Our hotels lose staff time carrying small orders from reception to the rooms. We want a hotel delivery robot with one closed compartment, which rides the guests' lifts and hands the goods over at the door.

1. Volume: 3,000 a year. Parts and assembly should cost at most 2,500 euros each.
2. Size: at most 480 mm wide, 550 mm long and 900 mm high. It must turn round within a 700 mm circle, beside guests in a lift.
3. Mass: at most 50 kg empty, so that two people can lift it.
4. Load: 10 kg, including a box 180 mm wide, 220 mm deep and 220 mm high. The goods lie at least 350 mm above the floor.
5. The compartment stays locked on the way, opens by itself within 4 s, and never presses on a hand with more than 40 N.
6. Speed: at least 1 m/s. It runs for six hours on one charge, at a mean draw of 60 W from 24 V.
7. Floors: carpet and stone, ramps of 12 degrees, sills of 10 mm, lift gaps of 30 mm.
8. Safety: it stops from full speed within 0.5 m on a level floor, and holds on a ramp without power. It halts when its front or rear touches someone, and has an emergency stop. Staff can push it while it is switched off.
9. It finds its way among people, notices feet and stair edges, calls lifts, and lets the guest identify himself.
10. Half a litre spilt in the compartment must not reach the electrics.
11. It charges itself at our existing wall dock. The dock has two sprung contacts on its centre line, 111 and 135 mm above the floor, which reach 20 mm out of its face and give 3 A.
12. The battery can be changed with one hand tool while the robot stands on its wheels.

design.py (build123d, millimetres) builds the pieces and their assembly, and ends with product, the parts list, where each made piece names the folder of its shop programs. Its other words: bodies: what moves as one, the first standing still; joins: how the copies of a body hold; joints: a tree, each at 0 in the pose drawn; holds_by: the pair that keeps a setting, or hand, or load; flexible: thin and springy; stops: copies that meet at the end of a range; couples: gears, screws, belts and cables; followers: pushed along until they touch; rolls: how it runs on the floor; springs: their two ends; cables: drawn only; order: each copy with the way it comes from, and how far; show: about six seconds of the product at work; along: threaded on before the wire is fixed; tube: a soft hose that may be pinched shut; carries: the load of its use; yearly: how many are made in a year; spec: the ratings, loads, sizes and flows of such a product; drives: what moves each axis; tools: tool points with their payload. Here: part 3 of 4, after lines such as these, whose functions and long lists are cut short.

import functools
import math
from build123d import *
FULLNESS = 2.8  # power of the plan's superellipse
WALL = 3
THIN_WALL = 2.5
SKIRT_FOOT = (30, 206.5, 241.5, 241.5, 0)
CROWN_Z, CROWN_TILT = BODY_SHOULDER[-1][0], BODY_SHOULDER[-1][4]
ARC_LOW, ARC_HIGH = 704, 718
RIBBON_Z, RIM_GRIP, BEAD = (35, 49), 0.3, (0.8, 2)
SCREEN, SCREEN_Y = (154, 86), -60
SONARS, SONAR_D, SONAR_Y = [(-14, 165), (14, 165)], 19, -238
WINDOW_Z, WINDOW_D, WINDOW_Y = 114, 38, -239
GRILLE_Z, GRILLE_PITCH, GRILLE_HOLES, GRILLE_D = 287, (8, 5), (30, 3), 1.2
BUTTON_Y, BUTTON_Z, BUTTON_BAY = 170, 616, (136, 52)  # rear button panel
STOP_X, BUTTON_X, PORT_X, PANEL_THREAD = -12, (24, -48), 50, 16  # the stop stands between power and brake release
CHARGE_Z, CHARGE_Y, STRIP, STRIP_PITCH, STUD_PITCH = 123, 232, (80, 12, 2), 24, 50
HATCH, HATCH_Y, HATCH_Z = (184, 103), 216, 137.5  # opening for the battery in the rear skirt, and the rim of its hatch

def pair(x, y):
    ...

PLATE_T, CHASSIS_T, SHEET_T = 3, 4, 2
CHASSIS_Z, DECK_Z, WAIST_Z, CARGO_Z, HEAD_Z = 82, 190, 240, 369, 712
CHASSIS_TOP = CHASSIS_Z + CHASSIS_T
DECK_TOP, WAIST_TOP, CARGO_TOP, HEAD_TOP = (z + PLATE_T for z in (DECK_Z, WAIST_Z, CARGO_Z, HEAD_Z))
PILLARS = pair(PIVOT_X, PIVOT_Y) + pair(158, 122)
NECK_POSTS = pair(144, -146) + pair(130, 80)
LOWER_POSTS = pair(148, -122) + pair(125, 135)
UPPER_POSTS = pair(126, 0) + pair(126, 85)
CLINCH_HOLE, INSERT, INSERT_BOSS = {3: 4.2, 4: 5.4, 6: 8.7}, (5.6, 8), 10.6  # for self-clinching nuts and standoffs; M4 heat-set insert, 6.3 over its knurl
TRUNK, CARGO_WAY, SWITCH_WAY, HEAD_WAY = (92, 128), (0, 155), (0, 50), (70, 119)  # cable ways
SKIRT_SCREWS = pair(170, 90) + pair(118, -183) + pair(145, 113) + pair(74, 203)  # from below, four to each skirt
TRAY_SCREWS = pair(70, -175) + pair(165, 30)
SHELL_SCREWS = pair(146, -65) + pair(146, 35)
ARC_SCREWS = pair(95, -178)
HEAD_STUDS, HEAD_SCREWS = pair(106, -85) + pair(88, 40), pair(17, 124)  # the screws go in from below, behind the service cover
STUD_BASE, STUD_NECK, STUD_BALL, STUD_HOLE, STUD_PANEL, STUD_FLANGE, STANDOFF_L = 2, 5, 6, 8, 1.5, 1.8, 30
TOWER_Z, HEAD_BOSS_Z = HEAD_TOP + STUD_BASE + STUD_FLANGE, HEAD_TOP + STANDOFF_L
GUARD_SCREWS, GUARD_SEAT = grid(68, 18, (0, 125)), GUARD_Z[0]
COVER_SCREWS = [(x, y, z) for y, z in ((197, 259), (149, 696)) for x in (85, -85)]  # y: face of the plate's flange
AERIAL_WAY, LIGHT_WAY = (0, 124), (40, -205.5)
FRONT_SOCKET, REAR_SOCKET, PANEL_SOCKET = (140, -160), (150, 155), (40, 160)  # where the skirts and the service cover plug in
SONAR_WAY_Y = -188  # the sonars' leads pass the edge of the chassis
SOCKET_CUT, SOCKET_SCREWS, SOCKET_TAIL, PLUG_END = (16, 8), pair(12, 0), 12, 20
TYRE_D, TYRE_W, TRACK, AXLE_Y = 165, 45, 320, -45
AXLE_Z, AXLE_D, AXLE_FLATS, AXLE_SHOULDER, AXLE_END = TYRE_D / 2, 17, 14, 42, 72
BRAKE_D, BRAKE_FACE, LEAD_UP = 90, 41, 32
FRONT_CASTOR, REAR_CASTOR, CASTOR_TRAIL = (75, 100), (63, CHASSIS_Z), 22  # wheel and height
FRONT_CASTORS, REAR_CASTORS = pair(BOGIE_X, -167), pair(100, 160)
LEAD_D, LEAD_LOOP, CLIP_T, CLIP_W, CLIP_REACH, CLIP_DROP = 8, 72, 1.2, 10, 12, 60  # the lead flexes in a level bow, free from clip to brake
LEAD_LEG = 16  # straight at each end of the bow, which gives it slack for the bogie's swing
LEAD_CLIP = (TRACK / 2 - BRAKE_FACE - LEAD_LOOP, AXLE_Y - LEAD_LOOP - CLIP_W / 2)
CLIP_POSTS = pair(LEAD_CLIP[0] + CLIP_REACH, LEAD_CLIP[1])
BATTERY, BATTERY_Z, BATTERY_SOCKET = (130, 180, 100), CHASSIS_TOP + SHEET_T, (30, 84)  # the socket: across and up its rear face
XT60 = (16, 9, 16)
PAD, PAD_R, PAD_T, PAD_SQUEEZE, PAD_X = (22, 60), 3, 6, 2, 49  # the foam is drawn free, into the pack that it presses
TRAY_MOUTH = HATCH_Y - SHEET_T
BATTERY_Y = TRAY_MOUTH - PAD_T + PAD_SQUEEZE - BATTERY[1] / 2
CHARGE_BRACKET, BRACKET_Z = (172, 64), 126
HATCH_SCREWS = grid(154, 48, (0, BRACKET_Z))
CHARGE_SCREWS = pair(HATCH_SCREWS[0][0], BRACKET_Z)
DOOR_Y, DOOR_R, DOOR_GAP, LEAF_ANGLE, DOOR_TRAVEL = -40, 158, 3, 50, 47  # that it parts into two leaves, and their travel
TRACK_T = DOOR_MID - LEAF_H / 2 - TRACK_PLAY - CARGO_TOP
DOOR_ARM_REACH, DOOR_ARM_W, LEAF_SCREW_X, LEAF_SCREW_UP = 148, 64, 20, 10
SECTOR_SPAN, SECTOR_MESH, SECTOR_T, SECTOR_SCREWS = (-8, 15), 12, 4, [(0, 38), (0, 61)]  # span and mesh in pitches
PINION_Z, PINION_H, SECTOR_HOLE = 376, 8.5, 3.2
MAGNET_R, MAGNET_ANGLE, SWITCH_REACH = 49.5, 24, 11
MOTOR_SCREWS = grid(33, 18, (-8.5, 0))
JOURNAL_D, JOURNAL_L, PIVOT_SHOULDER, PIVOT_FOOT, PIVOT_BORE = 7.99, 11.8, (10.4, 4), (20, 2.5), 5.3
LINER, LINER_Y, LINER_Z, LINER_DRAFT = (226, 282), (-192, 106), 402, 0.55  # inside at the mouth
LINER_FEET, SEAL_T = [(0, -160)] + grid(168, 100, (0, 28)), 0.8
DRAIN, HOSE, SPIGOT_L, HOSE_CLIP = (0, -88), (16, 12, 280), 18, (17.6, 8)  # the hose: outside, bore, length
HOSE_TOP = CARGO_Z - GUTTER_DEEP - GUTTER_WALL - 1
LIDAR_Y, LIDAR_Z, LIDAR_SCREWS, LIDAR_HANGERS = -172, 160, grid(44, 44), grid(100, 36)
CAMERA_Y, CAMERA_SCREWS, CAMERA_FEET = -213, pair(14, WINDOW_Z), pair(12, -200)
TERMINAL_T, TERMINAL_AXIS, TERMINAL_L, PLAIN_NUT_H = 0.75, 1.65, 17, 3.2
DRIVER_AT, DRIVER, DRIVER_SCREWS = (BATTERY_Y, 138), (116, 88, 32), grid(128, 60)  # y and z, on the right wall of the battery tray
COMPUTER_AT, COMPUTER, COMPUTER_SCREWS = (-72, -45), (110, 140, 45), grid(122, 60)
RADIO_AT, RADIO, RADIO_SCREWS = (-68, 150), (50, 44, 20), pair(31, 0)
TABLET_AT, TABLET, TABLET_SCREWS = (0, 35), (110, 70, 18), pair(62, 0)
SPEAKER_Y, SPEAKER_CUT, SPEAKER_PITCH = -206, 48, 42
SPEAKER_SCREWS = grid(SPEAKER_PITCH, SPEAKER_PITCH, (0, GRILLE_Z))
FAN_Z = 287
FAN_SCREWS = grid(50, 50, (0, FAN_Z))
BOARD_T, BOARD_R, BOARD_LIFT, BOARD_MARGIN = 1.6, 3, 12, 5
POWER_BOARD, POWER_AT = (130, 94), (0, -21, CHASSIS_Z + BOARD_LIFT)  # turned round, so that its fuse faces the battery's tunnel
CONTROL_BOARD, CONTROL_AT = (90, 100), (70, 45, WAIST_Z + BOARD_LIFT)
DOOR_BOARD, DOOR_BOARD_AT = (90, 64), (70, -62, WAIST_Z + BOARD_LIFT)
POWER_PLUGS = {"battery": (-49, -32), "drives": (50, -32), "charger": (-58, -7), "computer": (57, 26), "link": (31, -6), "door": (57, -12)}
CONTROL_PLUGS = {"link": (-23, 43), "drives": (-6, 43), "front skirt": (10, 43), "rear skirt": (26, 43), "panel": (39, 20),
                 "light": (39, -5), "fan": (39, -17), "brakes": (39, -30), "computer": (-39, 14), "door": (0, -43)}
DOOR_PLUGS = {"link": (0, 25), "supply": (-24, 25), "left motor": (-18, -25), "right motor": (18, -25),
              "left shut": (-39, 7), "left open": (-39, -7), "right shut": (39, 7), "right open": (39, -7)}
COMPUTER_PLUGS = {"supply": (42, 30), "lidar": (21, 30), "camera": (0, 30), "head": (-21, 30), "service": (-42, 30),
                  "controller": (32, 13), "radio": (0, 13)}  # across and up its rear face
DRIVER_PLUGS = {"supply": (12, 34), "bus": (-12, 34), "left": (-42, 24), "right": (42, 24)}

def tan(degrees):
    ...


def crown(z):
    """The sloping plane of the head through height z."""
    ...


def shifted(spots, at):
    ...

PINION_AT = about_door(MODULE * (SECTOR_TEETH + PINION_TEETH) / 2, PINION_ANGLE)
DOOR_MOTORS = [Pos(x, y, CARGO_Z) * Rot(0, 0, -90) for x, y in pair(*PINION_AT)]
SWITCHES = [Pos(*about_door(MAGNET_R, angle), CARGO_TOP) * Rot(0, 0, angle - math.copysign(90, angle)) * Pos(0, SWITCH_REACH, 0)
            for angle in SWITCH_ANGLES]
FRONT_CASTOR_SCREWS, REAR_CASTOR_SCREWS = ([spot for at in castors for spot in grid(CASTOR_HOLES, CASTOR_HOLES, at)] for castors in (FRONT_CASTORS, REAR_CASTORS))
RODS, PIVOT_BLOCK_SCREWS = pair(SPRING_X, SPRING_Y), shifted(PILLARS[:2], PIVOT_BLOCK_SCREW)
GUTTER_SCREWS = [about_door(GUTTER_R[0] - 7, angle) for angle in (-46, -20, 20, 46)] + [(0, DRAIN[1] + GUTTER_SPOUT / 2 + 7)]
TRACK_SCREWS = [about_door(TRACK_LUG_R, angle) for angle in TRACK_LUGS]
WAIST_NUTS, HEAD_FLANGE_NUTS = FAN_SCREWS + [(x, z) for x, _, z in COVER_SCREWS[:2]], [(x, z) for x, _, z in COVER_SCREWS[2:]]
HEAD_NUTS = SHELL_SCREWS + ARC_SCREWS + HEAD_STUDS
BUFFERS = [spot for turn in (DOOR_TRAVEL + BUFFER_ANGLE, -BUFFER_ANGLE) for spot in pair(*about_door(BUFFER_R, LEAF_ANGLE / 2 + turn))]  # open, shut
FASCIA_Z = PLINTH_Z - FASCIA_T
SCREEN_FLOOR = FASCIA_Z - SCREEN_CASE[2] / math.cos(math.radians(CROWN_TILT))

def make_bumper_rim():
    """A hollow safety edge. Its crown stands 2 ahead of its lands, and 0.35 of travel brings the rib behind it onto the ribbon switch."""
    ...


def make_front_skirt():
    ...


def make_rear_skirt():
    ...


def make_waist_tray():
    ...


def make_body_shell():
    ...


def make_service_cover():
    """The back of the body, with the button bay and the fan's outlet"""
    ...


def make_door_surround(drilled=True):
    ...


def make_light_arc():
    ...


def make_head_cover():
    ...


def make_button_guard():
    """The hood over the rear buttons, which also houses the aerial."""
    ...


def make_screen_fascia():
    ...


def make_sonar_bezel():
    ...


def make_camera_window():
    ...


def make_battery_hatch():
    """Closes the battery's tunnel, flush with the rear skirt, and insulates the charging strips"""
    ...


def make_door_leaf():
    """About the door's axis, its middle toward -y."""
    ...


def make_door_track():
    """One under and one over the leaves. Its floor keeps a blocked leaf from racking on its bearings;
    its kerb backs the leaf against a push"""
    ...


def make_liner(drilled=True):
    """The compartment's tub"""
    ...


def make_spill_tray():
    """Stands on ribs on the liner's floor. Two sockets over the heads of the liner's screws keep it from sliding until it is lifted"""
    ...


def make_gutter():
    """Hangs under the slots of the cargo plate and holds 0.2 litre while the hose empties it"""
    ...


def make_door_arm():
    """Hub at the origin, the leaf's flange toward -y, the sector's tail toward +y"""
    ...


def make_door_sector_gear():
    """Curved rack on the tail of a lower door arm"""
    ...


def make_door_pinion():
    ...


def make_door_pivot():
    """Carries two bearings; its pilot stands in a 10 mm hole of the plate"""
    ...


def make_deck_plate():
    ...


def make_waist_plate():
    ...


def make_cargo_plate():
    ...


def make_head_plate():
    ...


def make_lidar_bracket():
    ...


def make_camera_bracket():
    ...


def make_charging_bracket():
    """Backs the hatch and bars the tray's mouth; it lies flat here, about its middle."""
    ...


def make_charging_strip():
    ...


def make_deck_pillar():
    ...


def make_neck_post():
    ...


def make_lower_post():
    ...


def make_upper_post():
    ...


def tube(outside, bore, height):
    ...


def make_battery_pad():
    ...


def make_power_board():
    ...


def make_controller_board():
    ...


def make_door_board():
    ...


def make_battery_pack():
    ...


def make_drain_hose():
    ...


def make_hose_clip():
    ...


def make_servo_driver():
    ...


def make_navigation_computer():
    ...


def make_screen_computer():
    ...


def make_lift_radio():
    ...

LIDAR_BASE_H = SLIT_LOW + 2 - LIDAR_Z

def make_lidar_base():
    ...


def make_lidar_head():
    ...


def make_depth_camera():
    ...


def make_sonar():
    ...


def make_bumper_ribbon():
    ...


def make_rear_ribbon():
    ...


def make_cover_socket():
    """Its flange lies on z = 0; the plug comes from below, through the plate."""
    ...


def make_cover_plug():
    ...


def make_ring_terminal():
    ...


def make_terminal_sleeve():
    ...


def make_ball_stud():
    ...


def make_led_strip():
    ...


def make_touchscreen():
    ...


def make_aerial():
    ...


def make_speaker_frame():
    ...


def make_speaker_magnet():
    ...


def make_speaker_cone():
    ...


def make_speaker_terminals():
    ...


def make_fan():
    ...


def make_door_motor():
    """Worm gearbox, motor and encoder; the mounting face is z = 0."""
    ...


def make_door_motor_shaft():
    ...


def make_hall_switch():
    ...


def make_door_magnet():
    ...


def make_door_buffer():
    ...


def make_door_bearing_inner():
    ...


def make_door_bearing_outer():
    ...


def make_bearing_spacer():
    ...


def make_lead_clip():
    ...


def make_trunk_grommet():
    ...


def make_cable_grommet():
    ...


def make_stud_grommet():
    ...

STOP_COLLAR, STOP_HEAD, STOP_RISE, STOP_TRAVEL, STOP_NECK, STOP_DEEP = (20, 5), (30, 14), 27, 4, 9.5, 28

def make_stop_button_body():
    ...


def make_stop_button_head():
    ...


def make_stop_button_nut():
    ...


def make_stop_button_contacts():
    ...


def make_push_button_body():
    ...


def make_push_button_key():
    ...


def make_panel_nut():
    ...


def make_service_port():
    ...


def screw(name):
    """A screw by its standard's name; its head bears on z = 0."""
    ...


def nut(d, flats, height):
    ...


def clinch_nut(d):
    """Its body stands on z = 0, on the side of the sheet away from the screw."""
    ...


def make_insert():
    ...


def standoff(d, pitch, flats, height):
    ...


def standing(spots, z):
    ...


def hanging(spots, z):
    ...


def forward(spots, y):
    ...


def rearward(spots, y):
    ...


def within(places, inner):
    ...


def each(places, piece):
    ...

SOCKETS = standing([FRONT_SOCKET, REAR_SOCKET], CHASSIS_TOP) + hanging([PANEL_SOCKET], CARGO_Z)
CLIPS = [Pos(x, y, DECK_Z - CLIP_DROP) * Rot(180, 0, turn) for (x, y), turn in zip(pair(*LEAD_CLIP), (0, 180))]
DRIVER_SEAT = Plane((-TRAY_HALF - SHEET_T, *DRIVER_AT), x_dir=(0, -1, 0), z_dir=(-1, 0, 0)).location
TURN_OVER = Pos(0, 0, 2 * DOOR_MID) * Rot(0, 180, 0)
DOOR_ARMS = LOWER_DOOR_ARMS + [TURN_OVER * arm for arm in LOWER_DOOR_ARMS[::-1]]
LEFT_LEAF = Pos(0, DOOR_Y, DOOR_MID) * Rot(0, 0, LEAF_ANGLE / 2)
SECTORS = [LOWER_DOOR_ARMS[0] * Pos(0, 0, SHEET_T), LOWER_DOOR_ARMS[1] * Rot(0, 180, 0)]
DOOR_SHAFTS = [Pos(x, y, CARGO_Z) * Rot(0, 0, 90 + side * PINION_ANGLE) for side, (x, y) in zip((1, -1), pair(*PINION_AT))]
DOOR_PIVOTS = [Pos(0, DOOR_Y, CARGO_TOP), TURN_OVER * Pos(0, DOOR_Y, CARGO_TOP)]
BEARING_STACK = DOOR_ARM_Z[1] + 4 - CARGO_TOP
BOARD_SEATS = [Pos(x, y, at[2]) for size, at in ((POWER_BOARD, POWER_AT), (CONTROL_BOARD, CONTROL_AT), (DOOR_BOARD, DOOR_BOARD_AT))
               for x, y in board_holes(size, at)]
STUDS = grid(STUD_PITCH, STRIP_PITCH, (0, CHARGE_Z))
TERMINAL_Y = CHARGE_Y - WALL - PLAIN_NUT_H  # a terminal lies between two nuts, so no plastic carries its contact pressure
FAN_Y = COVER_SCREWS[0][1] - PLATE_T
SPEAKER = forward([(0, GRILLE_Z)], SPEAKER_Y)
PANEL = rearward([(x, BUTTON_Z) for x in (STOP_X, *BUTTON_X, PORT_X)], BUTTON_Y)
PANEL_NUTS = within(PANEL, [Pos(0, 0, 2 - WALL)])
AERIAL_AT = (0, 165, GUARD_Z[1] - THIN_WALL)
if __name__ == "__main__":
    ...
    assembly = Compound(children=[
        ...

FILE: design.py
        Pos(0, BATTERY_Y, BATTERY_Z) * make_battery_pack(),  # Battery pack-1
        *each(forward(pair(PAD_X, BRACKET_Z), TRAY_MOUTH), make_battery_pad()),  # Battery pad
        DRIVER_SEAT * make_servo_driver(),  # Servo driver-1
        Pos(POWER_AT) * Rot(0, 0, 180) * make_power_board(),  # Power board-1
        Pos(CONTROL_AT) * make_controller_board(),  # Controller board-1
        Pos(DOOR_BOARD_AT) * make_door_board(),  # Door board-1
        *each(within(BOARD_SEATS, [Pos(0, 0, -BOARD_LIFT)]), tube(CLINCH_HOLE[3], 3, BOARD_LIFT)),  # Board standoff
        *each(within(BOARD_SEATS, [Pos(0, 0, BOARD_T)]), screw("ISO7380 M3x6")),  # Board screw
        Pos() * make_camera_bracket(),  # Camera bracket-1
        *each(forward([(0, WINDOW_Z)], CAMERA_Y), make_depth_camera()),  # Depth camera
        *each(rearward(CAMERA_SCREWS, CAMERA_Y + SHEET_T), screw("ISO7380 M3x6")),  # Camera screw
        *each(forward([(0, BRACKET_Z)], HATCH_Y), make_charging_bracket()),  # Charging bracket
        Pos() * make_battery_hatch(),  # Battery hatch-1
        *each(rearward(HATCH_SCREWS, HATCH_Y + WALL), screw("ISO7380 M4x10")),  # Hatch screw
        *each(rearward([(0, z) for _, z in STUDS[::2]], CHARGE_Y), make_charging_strip()),  # Charging strip
        *each(forward(STUDS, CHARGE_Y + STRIP[2]), Solid.make_cylinder(2, 16)),  # Charging stud
        *each(forward(STUDS[1::2], CHARGE_Y - WALL), nut(4, 7, PLAIN_NUT_H)),  # Terminal nut
        *each(forward(STUDS[1::2], TERMINAL_Y), make_ring_terminal()),  # Ring terminal
        *each(forward(STUDS[1::2], TERMINAL_Y), make_terminal_sleeve()),  # Ring terminal sleeve
        *each(forward(STUDS[::2], CHARGE_Y - WALL) + forward(STUDS[1::2], TERMINAL_Y - TERMINAL_T), nut(4, 7, 5)),  # Charging nut
        *each(forward(CHARGE_SCREWS, TRAY_MOUTH), screw("TAPPING 2.9x9.5")),  # Block screw
        *each(standing(CAMERA_FEET, CHASSIS_TOP + SHEET_T), screw("ISO7380 M4x8")),  # Bracket screw
        *each(standing(PILLARS, CHASSIS_TOP), make_deck_pillar()),  # Deck pillar
        *each(hanging(PILLARS[2:], CHASSIS_Z) + standing(PILLARS, DECK_TOP), screw("ISO7380 M6x16")),  # Pillar screw
        Pos(0, 0, DECK_Z) * make_deck_plate(),  # Deck plate-1
        *each(standing(CLIP_POSTS, DECK_TOP), clinch_nut(4)),  # Deck nut
        *each(standing(RODS, DECK_TOP), clinch_nut(6)),  # Stop bolt nut
        *each(hanging(CLIP_POSTS, DECK_Z), standoff(4, 0.7, 7, CLIP_DROP)),  # Clip standoff
        *each(CLIPS, make_lead_clip()),  # Lead clip
        *each(within(CLIPS, [Pos(CLIP_REACH, 0, 2 * CLIP_T + 0.2)]), screw("ISO7380 M4x8")),  # Clip screw
        Pos(0, LIDAR_Y, 0) * make_lidar_bracket(),  # Lidar bracket-1
        Pos(0, LIDAR_Y, LIDAR_Z) * make_lidar_base(),  # Lidar base-1
        Pos(0, LIDAR_Y, LIDAR_Z + LIDAR_BASE_H) * make_lidar_head(),  # Lidar head-1
        *each(hanging(shifted(LIDAR_SCREWS, (0, LIDAR_Y)), LIDAR_Z - SHEET_T), screw("ISO7380 M3x6")),  # Lidar screw
        *each(hanging(shifted(LIDAR_HANGERS, (0, LIDAR_Y)), DECK_Z - SHEET_T), screw("ISO7380 M3x6")),  # Hanger screw
        *each(standing(NECK_POSTS, DECK_TOP), make_neck_post()),  # Neck post
        *each(hanging(NECK_POSTS, DECK_Z) + standing(NECK_POSTS, WAIST_TOP), screw("ISO7380 M6x16")),  # Neck screw
        *each(standing([TRUNK], DECK_Z) + standing([TRUNK], WAIST_Z), make_trunk_grommet()),  # Trunk grommet
        Pos() * make_front_skirt(),  # Front skirt-1
        Pos() * make_rear_skirt(),  # Rear skirt-1
        *each(hanging(SKIRT_SCREWS, DECK_TOP), make_insert()),  # Skirt insert
        *each(hanging(SKIRT_SCREWS, DECK_Z), screw("ISO7380 M4x8")),  # Skirt screw
        Pos() * make_bumper_ribbon(),  # Bumper ribbon switch-1
        Pos() * make_rear_ribbon(),  # Rear ribbon switch-1
        *each(SOCKETS, make_cover_socket()),  # Cover socket
        *each(SOCKETS, make_cover_plug()),  # Cover plug
        *each(within(SOCKETS, standing(SOCKET_SCREWS, 2)), screw("ISO7380 M3x6")),  # Socket screw
        Pos() * make_bumper_rim(),  # Bumper rim-1
        *each(forward(SONARS, SONAR_Y), make_sonar_bezel()),  # Sonar bezel
        *each(forward(SONARS, SONAR_Y), make_sonar()),  # Sonar
        *each(forward([(0, WINDOW_Z)], WINDOW_Y), make_camera_window()),  # Camera window
        Pos() * make_waist_tray(),  # Waist tray-1
        Pos(0, 0, WAIST_Z) * make_waist_plate(),  # Waist plate-1
        *each(rearward(WAIST_NUTS[:-2], FAN_Y + PLATE_T) + forward(WAIST_NUTS[-2:], FAN_Y), clinch_nut(4)),  # Waist nut
        *each(standing(TRAY_SCREWS, WAIST_TOP), screw("TAPPING 2.9x9.5")),  # Waist tray screw
        Pos(*COMPUTER_AT, WAIST_TOP) * make_navigation_computer(),  # Navigation computer-1
        Pos(*RADIO_AT, WAIST_TOP) * make_lift_radio(),  # Lift radio-1
        *each(standing(shifted(COMPUTER_SCREWS, COMPUTER_AT) + shifted(RADIO_SCREWS, RADIO_AT), WAIST_TOP + 3), screw("ISO7380 M3x8")),  # Case screw
        *each(SPEAKER, make_speaker_frame()),  # Loudspeaker frame
        *each(SPEAKER, make_speaker_magnet()),  # Loudspeaker magnet
        *each(SPEAKER, make_speaker_cone()),  # Loudspeaker cone
        *each(SPEAKER, make_speaker_terminals()),  # Loudspeaker terminals
        *each(forward(SPEAKER_SCREWS, SPEAKER_Y - 0.8), screw("ISO7380 M3x6")),  # Loudspeaker screw
        *each(forward([(0, FAN_Z)], FAN_Y), make_fan()),  # Fan
        *each(forward(FAN_SCREWS, FAN_Y - 15), screw("ISO7380 M4x20")),  # Fan screw
        *each(standing(LOWER_POSTS, WAIST_TOP), make_lower_post()),  # Lower post
        *each(hanging(LOWER_POSTS, WAIST_Z) + standing(LOWER_POSTS, CARGO_TOP), screw("ISO7380 M6x16")),  # Lower post screw
        Pos(0, 0, CARGO_Z) * make_cargo_plate(),  # Cargo plate-1
        *each(hanging(LINER_FEET + BUFFERS, CARGO_Z), clinch_nut(4)),  # Cargo nut
        *each(standing([CARGO_WAY, SWITCH_WAY], CARGO_Z) + standing([HEAD_WAY], HEAD_Z), make_cable_grommet()),  # Cable grommet
        Pos() * make_gutter(),  # Gutter-1
        *each(hanging(GUTTER_SCREWS, CARGO_Z - THIN_WALL), screw("ISO7380 M3x6")),  # Gutter screw
        *each(hanging([DRAIN], HOSE_TOP), make_drain_hose()),  # Drain hose
        *each(standing([DRAIN], HOSE_TOP - HOSE_CLIP[1]), make_hose_clip()),  # Hose clip
        *each(standing(UPPER_POSTS, CARGO_TOP), make_upper_post()),  # Upper post
        *each(hanging(UPPER_POSTS, CARGO_Z) + standing(UPPER_POSTS, HEAD_TOP), screw("ISO7380 M6x16")),  # Upper post screw
        Pos(0, 0, HEAD_Z) * make_head_plate(),  # Head plate-1
        *each(hanging(HEAD_NUTS, HEAD_Z) + forward(HEAD_FLANGE_NUTS, COVER_SCREWS[-1][1] - PLATE_T), clinch_nut(4)),  # Head nut
        *each(DOOR_MOTORS, make_door_motor()),  # Door motor
        *each(DOOR_SHAFTS, make_door_motor_shaft()),  # Door motor shaft
        *each(within(DOOR_MOTORS, standing(MOTOR_SCREWS, PLATE_T)), screw("ISO7380 M3x8")),  # Door motor screw
        *each(within(DOOR_SHAFTS, [Pos(0, 0, PINION_Z - CARGO_Z)]), make_door_pinion()),  # Door pinion
        *each(DOOR_PIVOTS, make_door_pivot()),  # Door pivot

        *each(within(DOOR_PIVOTS, [Pos(0, 0, PIVOT_SHOULDER[1] + 5)]), make_bearing_spacer()),  # Bearing spacer
        *each(within(DOOR_PIVOTS, [Pos(0, 0, BEARING_STACK)]), tube(10, 5.3, 1)),  # Door pivot washer
        *each(within(DOOR_PIVOTS, [Pos(0, 0, BEARING_STACK + 1)]), screw("ISO4762 M5x30")),  # Door pivot screw
        *each(within(DOOR_PIVOTS, hanging([(0, 0)], -PLATE_T)), tube(15, 5.3, 2)),  # Wide washer
        *each(within(DOOR_PIVOTS, hanging([(0, 0)], -PLATE_T - 2)), nut(5, 8, 6)),  # Door pivot nut
        *each(DOOR_ARMS, make_door_arm()),  # Door arm
        *each(within(DOOR_ARMS, rearward(pair(LEAF_SCREW_X, LEAF_SCREW_UP), SHEET_T - DOOR_ARM_REACH)), clinch_nut(3)),  # Door arm nut
        *each(within(DOOR_ARMS, [Pos(0, 0, -1)]), make_door_bearing_inner()),  # Door bearing inner ring
        *each(within(DOOR_ARMS, [Pos(0, 0, -1)]), make_door_bearing_outer()),  # Door bearing outer ring
        *each(SECTORS, make_door_sector_gear()),  # Door sector gear
        *each(within(SECTORS, hanging(SECTOR_SCREWS, -SHEET_T)), screw("ISO7380 M3x6")),  # Sector screw
        *each([sector * Rot(0, 0, MAGNET_ANGLE) * Pos(0, MAGNET_R, z) for sector, z in zip(SECTORS, (0, SECTOR_T - 3))], make_door_magnet()),  # Door magnet
        *each(SWITCHES, make_hall_switch()),  # Hall switch
        *each(within(SWITCHES, [Pos(0, 0, 1.5)]), screw("ISO7380 M3x6")),  # Switch screw
        *each(standing(BUFFERS, CARGO_TOP), make_door_buffer()),  # Door buffer
        *each(DOOR_PIVOTS, make_door_track()),  # Door track
        *each(standing(TRACK_SCREWS, CARGO_TOP + TRACK_T) + hanging(TRACK_SCREWS, HEAD_Z - TRACK_T), screw("ISO7380 M3x5")),  # Track screw
        *each([LEFT_LEAF, TURN_OVER * LEFT_LEAF], make_door_leaf()),  # Door leaf
        *each(within(DOOR_ARMS, forward(pair(LEAF_SCREW_X, LEAF_SCREW_UP), -DOOR_ARM_REACH - THIN_WALL)), screw("ISO7380 M3x6")),  # Leaf screw
        *each(standing(LINER_FEET, CARGO_TOP), standoff(4, 0.7, 7, LINER_Z - CARGO_TOP)),  # Liner standoff
        Pos(0, DOOR_Y, LINER_Z) * Rot(-LINER_DRAFT, 0, 0) * make_liner(),  # Liner-1
        *each(standing(LINER_FEET, LINER_Z + WALL), tube(9, 4.3, SEAL_T)),  # Liner washer
        *each(standing(LINER_FEET, LINER_Z + WALL + SEAL_T), screw("ISO4762 M4x10")),  # Liner screw
        Pos(0, DOOR_Y, LINER_Z + WALL) * make_spill_tray(),  # Spill tray-1
        Pos(*TABLET_AT, HEAD_TOP) * make_screen_computer(),  # Screen computer-1
        *each(standing(shifted(TABLET_SCREWS, TABLET_AT), HEAD_TOP + 3), screw("ISO7380 M3x8")),  # Case screw
        Pos() * make_body_shell(),  # Body shell-1
        *each(standing(SHELL_SCREWS, ARC_HIGH), screw("ISO7380 M4x8")),  # Shell screw
        Pos() * make_door_surround(),  # Door surround-1
        Pos() * make_light_arc(),  # Light arc-1
        Pos() * make_led_strip(),  # LED strip-1
        *each(standing(ARC_SCREWS, ARC_HIGH), screw("ISO7380 M4x20")),  # Arc screw
        Pos() * make_service_cover(),  # Service cover-1
        *each([Pos(x, y + WALL, z) * Rot(-90, 0, 0) for x, y, z in COVER_SCREWS], screw("ISO7380 M4x8")),  # Cover screw
        *each(PANEL[:1], make_stop_button_body()),  # Emergency stop body
        *each(PANEL[:1], make_stop_button_head()),  # Emergency stop head
        *each(PANEL_NUTS[:1], make_stop_button_nut()),  # Emergency stop nut
        *each(PANEL[:1], make_stop_button_contacts()),  # Emergency stop contacts
        *each(PANEL[1:2], make_push_button_body()),  # Power button body
        *each(PANEL[1:2], make_push_button_key()),  # Power button key
        *each(PANEL_NUTS[1:2], make_panel_nut()),  # Power button nut
        *each(PANEL[2:3], make_push_button_body()),  # Release button body
        *each(PANEL[2:3], make_push_button_key()),  # Release button key
        *each(PANEL_NUTS[2:3], make_panel_nut()),  # Release button nut
        *each(PANEL[3:], make_service_port()),  # Service port
        *each(PANEL_NUTS[3:], make_panel_nut()),  # Service port nut
        Pos() * make_head_cover(),  # Head cover-1
        *each(standing(HEAD_STUDS, HEAD_TOP), make_ball_stud()),  # Ball stud
        *each(standing(HEAD_STUDS, TOWER_Z + STUD_PANEL), make_stud_grommet()),  # Stud grommet
        *each(hanging(HEAD_SCREWS, HEAD_BOSS_Z), make_insert()),  # Head insert
        *each(hanging(HEAD_SCREWS, HEAD_BOSS_Z), standoff(4, 0.7, 7, STANDOFF_L)),  # Head standoff
        *each(hanging(HEAD_SCREWS, HEAD_Z), screw("ISO7380 M4x8")),  # Head screw
        Pos() * make_button_guard(),  # Button guard-1
        *each(hanging(GUARD_SCREWS, GUARD_SEAT - WALL), screw("TAPPING 2.9x9.5")),  # Guard screw
        Pos(AERIAL_AT) * make_aerial(),  # Aerial-1
        crown(FASCIA_Z).location * Pos(0, SCREEN_Y, 0) * make_touchscreen(),  # Touchscreen-1
        crown(FASCIA_Z).location * make_screen_fascia(),  # Screen fascia-1
    ])


# ======== Cable runs

def cable(d, colour, *corners):
    """A run on the frame through its corners, each rounded as widely as its legs allow, to six diameters."""
    points = [Vector(corner) for corner in corners]
    legs = [b - a for a, b in zip(points, points[1:])]
    needs = [0, *(tan(a.get_angle(b) / 2) for a, b in zip(legs, legs[1:])), 0]
    through = [(points[0], legs[0])]
    for k in range(1, len(legs)):
        back = needs[k] * min(6 * d, *(0.96 * legs[j].length / (needs[j] + needs[j + 1]) for j in (k - 1, k)))
        through += [(points[k] - legs[k - 1].normalized() * back, legs[k - 1]), (points[k] + legs[k].normalized() * back, legs[k])]
    through.append((points[-1], legs[-1]))
    return {"d": d, "finish": f"{colour} plastic", "through": [["frame", list(at), list(way.normalized())] for at, way in through]}


def cores(*corners, apart=(1.6, 0, 0), colours=("red", "black")):
    """Single cores side by side."""
    return [cable(1.2, colour, *(Vector(corner) + Vector(apart) * (k - (len(colours) - 1) / 2) for corner in corners)) for k, colour in enumerate(colours)]


def plug(at, spot, rise):
    """From a board's socket straight up to a height."""
    x, y = at[0] + spot[0], at[1] + spot[1]
    return [(x, y, at[2] + BOARD_T), (x, y, rise)]


def power(name, rise, pin=0):
    x, y = POWER_PLUGS[name]
    return plug(POWER_AT, (-x, -y - pin), rise)


def control(name, rise=300):
    return plug(CONTROL_AT, CONTROL_PLUGS[name], rise)


def door(name, rise=300):
    return plug(DOOR_BOARD_AT, DOOR_PLUGS[name], rise)


def driver(name, out=25):
    """From one of the servo driver's sockets straight outward."""
    return [tuple((DRIVER_SEAT * Pos(*DRIVER_PLUGS[name], DRIVER[2] + 6 + more)).position) for more in (0, out)]


def computer(name, out=45):
    across, up = COMPUTER_PLUGS[name]
    return [(COMPUTER_AT[0] + across, COMPUTER_AT[1] + COMPUTER[1] / 2 + 4 + more, WAIST_TOP + up) for more in (0, out)]


def lane(way, radius, angle, *heights):
    """One cable's place in a grommet."""
    return [(way[0] + radius * math.cos(math.radians(angle)), way[1] + radius * math.sin(math.radians(angle)), z) for z in heights]


def trunk(angle, low, high=300, radius=10):
    """Between the battery and the left spring, along the battery, and up through the neck."""
    riser = lane(TRUNK, radius, angle, low, high)
    aside = (riser[0][0] - TRUNK[0]) / 2
    return [(BATTERY_CORNER[0] + aside, BATTERY_CORNER[1] - aside, low), *riser]


def to_panel(x, bow):
    """Up behind the liner, in a bow that lets the service cover come 150 off, and straight onto the back of a device in the button bay."""
    return [(x - bow, 135, 490), (x, BUTTON_Y - 52, 560), (x, BUTTON_Y - 52, BUTTON_Z), (x, BUTTON_Y - 33, BUTTON_Z)]


def on_socket(k, *heights, across=0):
    """Points over a cover's socket; its plug is on the negative side."""
    return [tuple((SOCKETS[k] * Pos(across, 0, z)).position) for z in heights]


def ribbon_cores(k, socket):
    """From the skirt's wall over the castor's sweep to the plug."""
    (x, y), low, high = socket, sum(RIBBON_Z) / 2, CHASSIS_TOP - PLUG_END - 6
    wall = math.copysign(SKIRT_FOOT[2] * (1 - (x / SKIRT_FOOT[1]) ** FULLNESS) ** (1 / FULLNESS), y)
    inside = wall - math.copysign(10, y)
    return cores((x, wall, low), (x, inside, low), (x, inside, high), (x, y, high), *on_socket(k, -PLUG_END))


def wheel_cable(name, side, *way):
    """From the driver forward under the deck, down and back through its clip, then in a free bow to the back of the brake."""
    (x, y), z, high = LEAD_CLIP, DECK_Z - CLIP_DROP - CLIP_T - LEAD_D / 2, DECK_Z - 9
    run = cable(LEAD_D, "black", *driver(name), *way, (side * x, y + 30, high), (side * x, y - 33, high), (side * x, y - 33, z),
                (side * x, y + CLIP_W / 2 + LEAD_LEG, z))
    run["through"] += [[f"{name} bogie", [side * (x + LEAD_LOOP - back), AXLE_Y, AXLE_Z + LEAD_UP], [side, 0, 0]] for back in (LEAD_LEG, 0)]
    return run


def charging_lead(colour, stud, step):
    """Up inside the hatch, round the battery, and along it in a bow that lets the hatch be laid aside."""
    (x, z), y, top = stud, TERMINAL_Y - TERMINAL_AXIS, 163 + step
    return cable(3, colour, (x + TERMINAL_L, y, z), (8 - 2 * step, y, z), (8 - 2 * step, y, top), (82, y, top), (82, 195, top), (125, 175, 102 + step),
                 (125, 60, 102 + step), (78, 40, 125 + step), (78, POWER_AT[1] - POWER_PLUGS["charger"][1] - step, 125 + step), *power("charger", 125 + step, step)[::-1])


def switch_cable(name, switch, way_angle, detour):
    start = (switch * Pos(0, -SWITCH_REACH - 5, 1.2)).position
    side, top = math.copysign(1, start.X), CARGO_TOP + 15
    return cable(2, "grey", start, *((side * x, y, start.Z) for x, y in detour), (side * 26, SWITCH_WAY[1] + 8, top),
                 *lane(SWITCH_WAY, 4, way_angle, top, 325), *door(name, 325)[::-1])


BATTERY_CORNER = (78, 18)
BATTERY_PLUG = (BATTERY_SOCKET[0] + XT60[0] / 2, BATTERY_Y + (BATTERY[1] + XT60[1]) / 2, BATTERY_Z + BATTERY_SOCKET[1])
SOCKET_ROW = WAIST_TOP + COMPUTER_PLUGS["lidar"][1]
HEAD_LANES = [(HEAD_WAY[0] - 2.5, HEAD_WAY[1] + 4), (HEAD_WAY[0] + 4, HEAD_WAY[1] + 4)]
TABLET_REAR, TABLET_MID = TABLET_AT[1] + TABLET[1] / 2, HEAD_TOP + 11
SHUT_DETOUR, OPEN_DETOUR = [(27, 4.5), (40, 36)], [(50.5, -30), (85, -8), (85, 50), (50, 58)]

# Rails. 24 V (21 to 29.4): battery pack, 30 A, through the power board's 30 A fuse; charged at 3 A from the rear strips
#   through a 5 A fuse and a diode. The pack's plug, right behind the hatch, isolates it; the fuse faces the end of its tunnel.
# Drive 24 V, 24 A peak (2 x 250 W at 21 V): behind two 30 A relays in series, whose coils run through two break contacts of
#   the stop button and the controller's enable output. It feeds the servo driver (2 x 4 mm2), whose 15 A give a motor's 12 N m.
#   The controller precharges it for 0.5 s at most, by a switch, a 0.14 A resettable fuse and a resistor behind the stop button,
#   and closes the relays only if it has risen. It also reads the link between the relays, for a welded contact.
# Switched 24 V, 4 A, behind the power button: both converters, the stop circuit with the brakes (2 A fuse), the door board (2 A fuse).
# 12 V, 3 A: navigation computer, which passes it on to lidar, camera, radio and screen computer.
# 5 V, 2 A: controller board, sonars, LED strip, fan. 3.3 V, 0.2 A, from the controller board: Hall switches and door encoders.
# Hub motors with their encoders: servo driver, one 8 mm hybrid lead each (3 x 1.5 and 11 x 0.14 mm2). Driver: controller, by CAN.
# Brakes, 2 x 0.4 A: the controller's brake output, behind the stop button; their cores join each hybrid lead at its plug.
#   To push the robot while it is switched off, the release button feeds them from the pack (2 A fuse) through the stop button's third
#   break contact, and only while it is held. The controller won't drive then, and halts with a tenth of the charge left for it.
# Door motors with their encoders, and four Hall switches: door board, which a 14-way lead ties to the controller. A leaf whose
#   encoder lags turns back. The stop button gates off both closing inputs; the leaves can then only open, to free a hand.
#   The motors close in opposite senses, so the door board crosses the right one's poles.
# Sonars, both bumper ribbons, stop, power and release buttons, LED strip, fan: controller board.
#   Each ribbon ends in 8k2 and is read as a voltage: 2.1 is clear, 0 is touched, 3.3 is a broken core or a loose plug, and also halts it.
# Lidar, camera, loudspeaker, radio, service port, screen computer: navigation computer. Touchscreen, aerial: screen computer.
#   The camera sees the floor from 250 ahead, with feet and stair edges; the bumper serves at creeping speed and when backing.
#   Camera and lidar can each stop it; where their clear view is shorter than its way to a stop, the controller allows 0.3 m/s.
# Each skirt plugs in under the chassis, the service cover on the cargo plate.
# Ties and the plugs on boards and appliances are left out
CABLES = [
    cable(8, "red", BATTERY_PLUG, (92, *BATTERY_PLUG[1:]), (112, 150, 171), (108, 80, 138), (100, 16, 138), *power("battery", 138)[::-1]),
    cable(8, "red", *power("drives", 162), (-131, 20, 162), *driver("supply")[::-1]),
    *map(charging_lead, ("black", "red"), STUDS[1::2], (-2, 2)),
    wheel_cable("left", 1, (-131, 125, 181), (-131, 16, 181), (LEAD_CLIP[0], 16, 181)),
    wheel_cable("right", -1, (-131, 18, 150), (-76, 18, 150), (-76, -30, 150)),
    cable(6, "grey", *power("link", 158), *trunk(0, 158, 305, 0), *control("link", 305)[::-1]),
    cable(4, "yellow", *power("computer", 149), *trunk(135, 149, SOCKET_ROW), *computer("supply")[::-1]),
    cable(4, "red", *power("door", 135), *trunk(0, 158, 315), *door("supply", 315)[::-1]),
    cable(3, "green", *driver("bus", 12), (-118, 112, 181), (-118, 24, 175), *trunk(270, 175), *control("drives")[::-1]),
    cable(5, "blue", (20, LIDAR_Y + 30, 178), (20, -70, 178), *trunk(225, 164, SOCKET_ROW), *computer("lidar")[::-1]),
    cable(4, "black", (20, CAMERA_Y - 7, WINDOW_Z), (36, CAMERA_Y - 7, WINDOW_Z), (36, CAMERA_Y - 7, 146), (22, -70, 146),
          *trunk(180, 144, SOCKET_ROW), *computer("camera")[::-1]),
    *[cable(3, "orange", *driver(name, 11), (-112, 24, z), *trunk(angle, z), *control("brakes")[::-1]) for name, angle, z in (("right", 315, 172), ("left", 90, 169))],
    *[cable(2.5, "black", (x, SONAR_Y + 12, z), (x, -211, z), (60, -211, z - 15 + across), *((FRONT_SOCKET[0] + across, SONAR_WAY_Y, h) for h in (135 + across, 54)),
            *on_socket(0, 54 - CHASSIS_TOP, -PLUG_END, across=across)) for (x, z), across in zip(SONARS, (-4, 4))],
    *ribbon_cores(0, FRONT_SOCKET),
    *ribbon_cores(1, REAR_SOCKET),
    cable(5, "black", *on_socket(0, SOCKET_TAIL, 63), (74, -110, 149), *trunk(45, 149), *control("front skirt")[::-1]),
    cable(2.5, "black", *on_socket(1, SOCKET_TAIL, 92), *lane(TRUNK, 13.5, 68, 178, 300), *control("rear skirt")[::-1]),
    cable(3, "green", *computer("controller", 25), (-10, 59, 290), *control("computer", 290)[::-1]),
    cable(4, "blue", computer("radio")[0], (RADIO_AT[0], RADIO_AT[1] - RADIO[1] / 2, computer("radio")[0][2])),
    *cores((0, SPEAKER_Y + 19.5, GRILLE_Z - 22), (0, SPEAKER_Y + 45, GRILLE_Z - 22), (-50, -140, SOCKET_ROW),
          (-50, COMPUTER_AT[1] - COMPUTER[1] / 2, SOCKET_ROW), apart=(6, 0, 0)),
    *cores((30, FAN_Y - 8, FAN_Z), (110, FAN_Y - 8, FAN_Z), (112, 100, FAN_Z), *control("fan", FAN_Z)[::-1], apart=(1.4, 1.4, 0)),
    cable(5, "grey", *control("door", 290), *door("link", 290)[::-1]),
    *[cable(4, "black", (x, y + 68, CARGO_Z - 22), (x, y + 68, 322), *door(f"{name} motor", 322)[::-1])
      for name, (x, y) in zip(("left", "right"), pair(*PINION_AT))],
    *map(switch_cable, ("left shut", "left open", "right shut", "right open"), SWITCHES, (225, 135, 315, 45), [SHUT_DETOUR, OPEN_DETOUR] * 2),
    cable(5, "yellow", *control("panel", 325), *on_socket(2, CARGO_Z - 325, SOCKET_TAIL)),
    *[cable(d, colour, *on_socket(2, -PLUG_END, -50, across=across), *to_panel(x, bow))
      for d, colour, across, x, bow in ((4, "yellow", 0, STOP_X, 50), (3, "black", 4, BUTTON_X[0], 65), (3, "black", -4, BUTTON_X[1], 45))],
    cable(4, "black", *computer("service"), *lane(CARGO_WAY, 5.5, 180, 335, 410), *to_panel(PORT_X, 80)),
    cable(5, "blue", *computer("head"), *lane(CARGO_WAY, 5.5, 240, 335, 400), (HEAD_LANES[0][0], 133, 500), (HEAD_LANES[0][0], 133, 678),
          (*HEAD_LANES[0], 703), (*HEAD_LANES[0], 744), (25, 105, 744), (25, TABLET_REAR, TABLET_MID)),
    *cores(*control("light", 335), *lane(CARGO_WAY, 5.5, 300, 335, 400), (HEAD_LANES[1][0], 133, 500), (HEAD_LANES[1][0], 133, 678),
          (*HEAD_LANES[1], 703), (*HEAD_LANES[1], 730), (HEAD_LANES[1][0], -10, 723), (*LIGHT_WAY, 723), (*LIGHT_WAY, ARC_LOW + 6),
           apart=(1.3, 0, 0), colours=("red", "green", "black")),
    cable(1, "orange", (0, TABLET_AT[1] - TABLET[1] / 2, TABLET_MID), (0, SCREEN_Y, TABLET_MID), (0, SCREEN_Y, SCREEN_FLOOR + SCREEN_Y * tan(CROWN_TILT))),
    cable(1.2, "black", (0, TABLET_REAR, TABLET_MID), (*AERIAL_WAY, TABLET_MID), (*AERIAL_WAY, AERIAL_AT[2] - 1.7), (*AERIAL_AT[:2], AERIAL_AT[2] - 1.7)),
]


# ======== Product

def copies(name, last, first=1):
    return [f"{name}-{k}" for k in range(first, last + 1)]


def made(material, finish, *names):
    return {name: {"folder": name.lower().replace(" ", "_"), "material": material, "finish": finish} for name in names}


def standard(size, *names):
    return {name: {"bought": size} for name in names}


def bought(name, material, finish, grams, *threads):
    return {"bought": name, "material": material, "finish": finish, "grams": grams, **({"threads": list(threads)} if threads else {})}


def thread(male, d, pitch, start, end, at=(0, 0)):
    return {"male": male, "d": d, "pitch": pitch, "from": [*at, start], "to": [*at, end]}


ABOVE, BELOW, FRONT, REAR, LEFT, RIGHT = [0, 0, 1], [0, 0, -1], [0, -1, 0], [0, 1, 0], [1, 0, 0], [-1, 0, 0]


def put(names, way=None, travel=40):
    return {"put": [names] if isinstance(names, str) else names, **({"from": way, "travel": travel} if way else {})}


def module(name, way, travel, *steps):
    """Built aside, then put in as one."""
    return [{"group": name, "steps": list(steps)}, put(f"@{name}", way, travel)]


SIDES = [(1, "left", 1), (2, "right", -1)]
HUB_MOTOR = "brushless hub servo motor 24 V 250 W, 5 N m, 20 poles N35SH, 165 x 45 tyre, Hall sensors and 4096 line encoder, spring-applied brake 8 N m, IP54"
CASTOR_UNITS = {"Front": ("swivel castor, top plate 60 x 60, 75 x 22 polyurethane, 60 kg", 120, 95),
                "Rear": ("swivel castor, top plate 60 x 60, 63 x 22 polyurethane, 50 kg", 100, 75)}  # with the grams of fork and wheel
CASTORS = [castor for k, name, _ in SIDES for castor in (("Front", k, f"{name} bogie", FRONT_CASTORS[k - 1], FRONT_CASTOR),
                                                        ("Rear", k, "frame", REAR_CASTORS[k - 1], REAR_CASTOR))]
DOOR_MOTOR = "worm gear motor 24 V 30 rpm, 0.5 N m, 46 x 32, shaft 6 mm, with Hall encoder and suppression capacitors"
LIDAR = "time-of-flight lidar scanner 25 m, 10 Hz, 12 V 4 W, with motor and encoder"
STOP_BUTTON = "emergency stop button 16 mm, 30 mm head, twist release, 3 NC"
LOUDSPEAKER = "full-range loudspeaker 52 x 52 x 32, 4 ohm, 5 W"
KEYS = {"Power": "panel push button 16 mm, latching, flush, 3 A", "Release": "panel push button 16 mm, momentary, flush, 3 A"}
COVER_CONNECTOR = "keyed latching connector, 10 ways, 5 A, flanged panel socket and plug"
PORT = "USB-C panel socket 16 mm"
RING_TERMINAL = "crimp ring terminal M4, red, 0.5-1.5 mm2"
DOOR_BEARING = "flanged ball bearing F688-2RS 8 x 16 x 5"
NUTS = {plate: copies(f"{plate} nut", len(spots)) for plate, spots in (
    ("Chassis", REAR_CASTOR_SCREWS), ("Deck", CLIP_POSTS), ("Waist", WAIST_NUTS), ("Cargo", LINER_FEET + BUFFERS),
    ("Head", HEAD_NUTS + HEAD_FLANGE_NUTS))}


def hub_fixed(k):
    return [f"Hub motor {part}-{k}" for part in ("axle", "stator", "winding", "encoder", "brake")] + copies("Hub bearing inner ring", 2 * k, 2 * k - 1)


def hub_turning(k):
    return [f"Tyre-{k}"] + [f"Hub motor {part}-{k}" for part in ("rotor", "back iron", "drum", "end plate", "brake disc")] + copies("Hub bearing outer ring", 2 * k, 2 * k - 1)


def bogie_arm(name):
    return f"{name.title()} bogie arm-1"


def bogie_steps(k, name):
    return module(f"{name} arm", ABOVE, 70, put(bogie_arm(name)), put(f"Pivot bush-{2 * k - 1}", LEFT), put(f"Pivot bush-{2 * k}", RIGHT),
                  put(f"Axle saddle-{k}", BELOW), put(copies("Saddle pin", 2 * k, 2 * k - 1), ABOVE))


def wheel_steps(k, side):
    return [put(hub_fixed(k) + hub_turning(k), [side, 0, 0], 120), put(f"Axle cap-{k}", BELOW), put(copies("Axle screw", 4 * k, 4 * k - 3), BELOW, 60)]


def spring_steps(k):
    return module(f"spring {k}", BELOW, 60, put(f"Stop bolt-{k}"), put(f"Spring plunger-{k}", ABOVE, 100), put(f"Stop ring-{k}", ABOVE),
                  put(f"Centring washer-{k + 2}", ABOVE), put(f"Centring washer-{k}", ABOVE), put(f"Wheel spring-{k}", ABOVE, 100))


def door_arm_steps(k):
    way, back = (ABOVE, BELOW) if k < 3 else (BELOW, ABOVE)
    steps = [put(f"Door arm-{k}"), put(copies("Door arm nut", 2 * k, 2 * k - 1), [(-1) ** k * tan(LEAF_ANGLE / 2), 1, 0], 20),
             put([f"Door bearing outer ring-{k}", f"Door bearing inner ring-{k}"], back)]
    if k < 3:
        face, other = ((ABOVE, BELOW), (BELOW, ABOVE))[k - 1]
        steps += [put(f"Door sector gear-{k}", face), put(copies("Sector screw", 2 * k, 2 * k - 1), other), put(f"Door magnet-{k}", BELOW)]
    return module(f"door arm {k}", way, 40, *steps)


def door_pivot_steps(k, first, second, way, back):
    return [put(f"Door pivot-{k}", way), *door_arm_steps(first), put(f"Bearing spacer-{k}", way), *door_arm_steps(second),
            put(f"Door pivot washer-{k}", way), put(f"Door pivot screw-{k}", way), put(f"Wide washer-{k}", back), put(f"Door pivot nut-{k}", back)]


product = {
    "name": "Hotel delivery robot",
    "yearly": 3000,
    "pieces": {
        **made("ABS", "#f2f0ea plastic", "Body shell", "Service cover", "Front skirt", "Rear skirt", "Waist tray"),
        **made("PC-ABS", "#141416 plastic", "Head cover", "Door surround", "Button guard", "Sonar bezel"),
        **made("PC", "#1e1e22 plastic", "Door leaf"),
        **made("PC", "#2fe0a8 plastic", "Light arc"),
        **made("PC", "#8c1820 plastic", "Camera window"),
        **made("rubber EPDM", "#4a4a4c rubber", "Bumper rim"),
        **made("ABS", "light grey plastic", "Liner"),
        **made("PP", "grey plastic", "Spill tray", "Gutter"),
        **made("ABS V0", "#f2f0ea plastic", "Battery hatch"),
        **made("acrylic", "#1e1e22 plastic", "Screen fascia"),
        **made("acetal (POM)", "white plastic", "Spring plunger"),
        **made("acetal (POM)", "black plastic", "Door track"),
        **made("mild steel S235", "zinc steel", "Chassis plate", "Deck plate", "Waist plate", "Cargo plate", "Head plate", "Left bogie arm",
               "Right bogie arm", "Battery tray", "Lidar bracket", "Camera bracket", "Charging bracket", "Door arm"),
        **made("aluminium 6061-T6", "aluminium", "Axle saddle", "Axle cap", "Deck pillar", "Neck post", "Pivot block", "Nod foot"),
        **made("aluminium 6063-T6", "aluminium", "Lower post", "Upper post"),
        **made("stainless steel 303", "stainless steel", "Door pivot", "Pivot shaft"),
        **made("sintered steel", "steel", "Door pinion"),
        **made("sintered stainless steel", "stainless steel", "Door sector gear"),
        **made("spring steel", "blackened steel", "Wheel spring"),
        **made("brass C260", "nickel", "Charging strip"),
        **made("foam", "black foam", "Battery pad"),
        **made("FR4", "green", "Power board", "Controller board", "Door board"),
        "Hub motor axle": bought(HUB_MOTOR, "steel", "steel", 150),
        "Hub motor stator": bought(HUB_MOTOR, "electrical steel", "steel", 900),
        "Hub motor winding": bought(HUB_MOTOR, "copper", "copper", 400),
        "Hub motor encoder": bought(HUB_MOTOR, "FR4", "green plastic", 15),
        "Hub motor rotor": bought(HUB_MOTOR, "neodymium magnet", "nickel", 165),
        "Hub motor back iron": bought(HUB_MOTOR, "steel", "steel", 370),
        "Hub motor drum": bought(HUB_MOTOR, "aluminium", "black paint", 280),
        "Hub motor end plate": bought(HUB_MOTOR, "aluminium", "aluminium", 130),
        "Hub motor brake": bought(HUB_MOTOR, "steel", "zinc steel", 600),
        "Hub motor brake disc": bought(HUB_MOTOR, "steel", "steel", 75),
        "Hub bearing inner ring": bought(HUB_MOTOR, "steel", "steel", 14),
        "Hub bearing outer ring": bought(HUB_MOTOR, "steel", "steel", 26),
        "Tyre": bought(HUB_MOTOR, "rubber", "black rubber", 400),
        **{f"{end} castor {part}": entry for end, (unit, fork, wheel) in CASTOR_UNITS.items() for part, entry in (
            ("plate", bought(unit, "zinc steel", "zinc steel", 86)), ("fork", bought(unit, "zinc steel", "zinc steel", fork)),
            ("wheel", bought(unit, "polyurethane", "grey plastic", wheel)))},
        "Drain hose": {**bought("soft PVC hose 12 x 16, 280 long", "soft PVC", "clear", 30), "tube": HOSE[0]},
        "Hose clip": bought("single ear hose clip 16 mm, 8 wide", "stainless steel 304", "stainless steel", 3),
        "Battery pack": bought("lithium battery pack 24 V 20 Ah, 30 A, with protection board and thermistor", "lithium cells", "blue plastic", 4800),
        "Servo driver": bought("dual servo driver 24 V, 2 x 15 A, CAN", "aluminium", "black paint", 420),
        "Navigation computer": bought("fanless computer 12 V 15 W with inertial sensor and audio amplifier", "aluminium", "dark grey paint", 850),
        "Screen computer": bought("Android computer module 12 V 4 W with Wi-Fi", "aluminium", "aluminium", 160),
        "Lift radio": bought("4G and lift radio modem 12 V 2 W with two aerials", "ABS", "black plastic", 90),
        "Aerial": bought("adhesive Wi-Fi aerial 60 x 20", "polyimide", "black plastic", 3),
        "Touchscreen": bought("7 inch LCD touchscreen 1024 x 600, 5 V 2 W", "glass", "#a8dcff plastic", 170),
        "Lidar base": bought(LIDAR, "aluminium", "black paint", 170, *(thread(False, 3, 0.5, 0, 6, at) for at in LIDAR_SCREWS)),
        "Lidar head": bought(LIDAR, "PC", "black plastic", 35),
        "Depth camera": bought("infrared depth camera, USB, 5 V 2 W", "aluminium", "black paint", 30,
                               *(thread(False, 3, 0.5, 0, 6, (x, 0)) for x, _ in CAMERA_SCREWS)),
        "Sonar": bought("ultrasonic range sensor 14 mm, 40 kHz, 5 V", "aluminium", "black paint", 5),
        "Bumper ribbon switch": {**bought("adhesive ribbon switch 14 x 950, 5 V, with 8k2 end resistor", "PET", "yellow plastic", 12), "flexible": True},
        "Rear ribbon switch": {**bought("adhesive ribbon switch 14 x 530, 5 V, with 8k2 end resistor", "PET", "yellow plastic", 7), "flexible": True},
        "Cover socket": bought(COVER_CONNECTOR, "PA6", "black plastic", 4),
        "Cover plug": bought(COVER_CONNECTOR, "PA6", "black plastic", 2.5),
        "Ring terminal": bought(RING_TERMINAL, "copper, tinned", "tin", 0.56),
        "Ring terminal sleeve": bought(RING_TERMINAL, "pvc", "red plastic", 0.08),
        "Ball stud": bought("ball stud 6 mm, M4 x 6, for a grommet", "steel", "zinc steel", 3.4, thread(True, 4, 0.7, 0, -6)),
        "Stud grommet": {**bought("rubber grommet for an 8 mm hole, 8 x 5, 1.5 mm panel", "rubber", "black rubber", 0.5), "flexible": True},
        "Saddle pin": bought("slotted spring pin ISO 8752 4 x 16, heavy duty", "spring steel", "oiled spring steel", 1),
        **dict.fromkeys(("Skirt insert", "Head insert"), bought("knurled brass heat-set insert M4 x 8, 6.3 outside, for a 5.6 hole", "brass", "brass", 0.9,
                                                                thread(False, 4, 0.7, 0, -INSERT[1]))),
        "LED strip": bought("adhesive addressable LED strip 9 x 270, 5 V 1.5 W", "silicone", "#2fe0a8 plastic", 8),
        "Loudspeaker frame": bought(LOUDSPEAKER, "zinc steel", "zinc steel", 67),
        "Loudspeaker magnet": bought(LOUDSPEAKER, "hard ferrite", "black ferrite", 37),
        "Loudspeaker cone": {**bought(LOUDSPEAKER, "paper", "black paper", 1.4), "flexible": True},
        "Loudspeaker terminals": bought(LOUDSPEAKER, "tinned brass on fibre board", "tin", 0.4),
        "Fan": bought("axial fan 60 x 60 x 15, 5 V 1.25 W, 28 m3/h", "PBT", "black plastic", 35),
        "Door motor": bought(DOOR_MOTOR, "zinc alloy", "zinc alloy", 155, *(thread(False, 3, 0.5, 0, -6, at) for at in MOTOR_SCREWS)),
        "Door motor shaft": bought(DOOR_MOTOR, "steel", "steel", 9),
        "Hall switch": bought("flange Hall sensor switch 3.3 V, open drain", "PBT", "black plastic", 2),
        "Door buffer": bought("rubber buffer 12 x 15, M4 stud", "rubber", "black rubber", 4, thread(True, 4, 0.7, 0, -6)),
        "Door bearing inner ring": bought(DOOR_BEARING, "bearing steel", "steel", 1.5),
        "Door bearing outer ring": bought(DOOR_BEARING, "bearing steel", "steel", 3),
        "Bearing spacer": bought("inner ring spacer 8.1 x 10.4 x 2", "steel", "steel", 0.5),
        "Pivot bush": bought("flanged plain bush 16 x 18 x 9, flange 24, plastic", "PA6", "dark grey plastic", 1),
        "Pivot spacer": bought("nylon spacer sleeve 16.2 x 20 x 20", "PA6", "white plastic", 2.5),
        "Bogie buffer": bought("rubber buffer 15 x 8, M4 stud", "rubber", "black rubber", 4, thread(True, 4, 0.7, 0, -6)),
        "Stop bolt": bought("shoulder screw 8 x 50, M6, ISO 7379, 12.9", "alloy steel 12.9", "blackened steel", 27, thread(True, 6, 1, -1, -11)),
        "Stop ring": bought("rubber buffer ring 8 x 16 x 9", "rubber", "black rubber", 1.6),
        "Trunk grommet": bought("rubber grommet for a 40 mm hole, 40 x 32, 3 mm panel", "rubber", "black rubber", 6),
        "Cable grommet": bought("rubber grommet for a 25 mm hole, 25 x 19, 3 mm panel", "rubber", "black rubber", 3),
        "Emergency stop body": bought(STOP_BUTTON, "PA6", "yellow plastic", 5, thread(True, PANEL_THREAD, 1, -0.5, -STOP_NECK)),
        "Emergency stop head": bought(STOP_BUTTON, "PA6", "red plastic", 6),
        "Emergency stop nut": bought(STOP_BUTTON, "PA6", "grey plastic", 1.5, thread(False, PANEL_THREAD, 1, -2, -5.9)),
        "Emergency stop contacts": bought(STOP_BUTTON, "PA6", "grey plastic", 5),
        **{f"{name} button {part}": entry for name, unit in KEYS.items() for part, entry in (
            ("body", bought(unit, "stainless steel 304", "stainless steel", 13.7, thread(True, PANEL_THREAD, 1, 0, -15))),
            ("key", bought(unit, "stainless steel 304", "stainless steel", 2.3)),
            ("nut", bought(unit, "nickel brass", "nickel", 2.4, thread(False, PANEL_THREAD, 1, -2, -5))))},
        "Service port": bought(PORT, "PA6", "black plastic", 8, thread(True, PANEL_THREAD, 1, 0, -15)),
        "Service port nut": bought(PORT, "nickel brass", "nickel", 2.4, thread(False, PANEL_THREAD, 1, -2, -5)),
        **{name: bought(f"male-female hexagon standoff M4 x {length} + 8, 7 across flats, brass", "brass", "brass", grams,
                        thread(True, 4, 0.7, -1.05, -8), thread(False, 4, 0.7, length, length - 8))
           for name, length, grams in (("Liner standoff", STANDOFF_L, 10.8), ("Head standoff", STANDOFF_L, 10.8), ("Clip standoff", CLIP_DROP, 21.6))},
        "Lead clip": {**bought("nylon P-clip 8 mm, 10 wide, M4, black", "PA6", "black plastic", 0.75), "flexible": True},
        "Wide washer": bought("heavy washer M5, 5.3 x 15 x 2, DIN 7349", "steel", "zinc steel", 2.4),
        "Centring washer": bought("large or penny washer M6, 25 x 1.5, zinc steel", "steel", "zinc steel", 5.4),
        **standard("CLINCH M3", "Door arm nut"),
        **standard("CLINCH M4", "Deck nut", "Waist nut", "Cargo nut", "Head nut", "Hatch nut"),
        **standard("CLINCH M6", "Chassis nut", "Stop bolt nut"),
        **standard("STANDOFF M3x12", "Board standoff"),
        **standard("MAGNET 6x3", "Door magnet"),
        # Machine screws, stop bolts and the studs of standoffs and buffers come with a thread-locking patch.
        **standard("ISO7380 M3x6", "Board screw", "Camera screw", "Lidar screw", "Hanger screw", "Loudspeaker screw", "Sector screw", "Switch screw",
                   "Leaf screw", "Socket screw", "Gutter screw"),
        **standard("ISO7380 M3x5", "Track screw"),
        **standard("ISO7380 M3x8", "Door motor screw", "Case screw"),
        **standard("ISO7380 M4x8", "Bracket screw", "Skirt screw", "Shell screw", "Cover screw", "Head screw", "Clip screw"),
        **standard("ISO7380 M4x10", "Hatch screw"),
        **standard("ISO7380 M4x20", "Fan screw", "Arc screw"),
        **standard("ISO7380 M6x12", "Castor screw"),
        **standard("ISO7380 M6x16", "Pivot block screw", "Pillar screw", "Neck screw", "Lower post screw", "Upper post screw", "Foot screw"),
        **standard("ISO7380 M6x40", "Shaft screw"),
        **standard("ISO4762 M4x10", "Liner screw"),
        **standard("ISO4762 M5x30", "Door pivot screw"),
        **standard("ISO4762 M5x40", "Axle screw"),
        **standard("TAPPING 2.9x9.5", "Block screw", "Waist tray screw", "Guard screw"),
        **standard("STUD M4x12", "Tray stud"),
        **standard("STUD M4x16", "Charging stud"),
        **standard("ISO4032 M4", "Terminal nut"),
        **standard("ISO10511 M4", "Charging nut", "Tray nut"),
        **standard("ISO7040 M5", "Door pivot nut"),
        **standard("ISO7089 M5", "Door pivot washer"),
        **standard("NYLON M4", "Liner washer"),
    },

    "bodies": {
        "frame": ["Chassis plate-1"],
        **{f"{name} bogie": [bogie_arm(name), *hub_fixed(k), *(f"{piece}-{k}" for piece in ("Axle saddle", "Axle cap", "Front castor plate")),
                             *(copy for piece in ("Pivot bush", "Saddle pin") for copy in copies(piece, 2 * k, 2 * k - 1)),
                             *(copy for piece in ("Axle screw", "Castor screw") for copy in copies(piece, 4 * k, 4 * k - 3))] for k, name, _ in SIDES},
        **{f"{name} plunger": [f"Spring plunger-{k}"] for k, name, _ in SIDES},
        **{f"{name} wheel": hub_turning(k) for k, name, _ in SIDES},
        **{f"{end.lower()} castor {part} {k}": [f"{end} castor {part}-{k}"] for end, k, *_ in CASTORS for part in ("fork", "wheel")},
        **{f"{name} door": [f"Door leaf-{k}", f"Door sector gear-{k}", f"Door magnet-{k}", *copies("Sector screw", 2 * k, 2 * k - 1),
                            *(f"{piece}-{j}" for j in (k, k + 2) for piece in ("Door arm", "Door bearing outer ring")),
                            *(copy for j in (k, k + 2) for piece in ("Leaf screw", "Door arm nut") for copy in copies(piece, 2 * j, 2 * j - 1))]
           for k, name, _ in SIDES},
        **{f"{name} pinion": [f"Door motor shaft-{k}", f"Door pinion-{k}"] for k, name, _ in SIDES},
        "lidar head": ["Lidar head-1"],
        "stop button": ["Emergency stop head-1"],
        **{f"{name.lower()} button": [f"{name} button key-1"] for name in KEYS},
    },
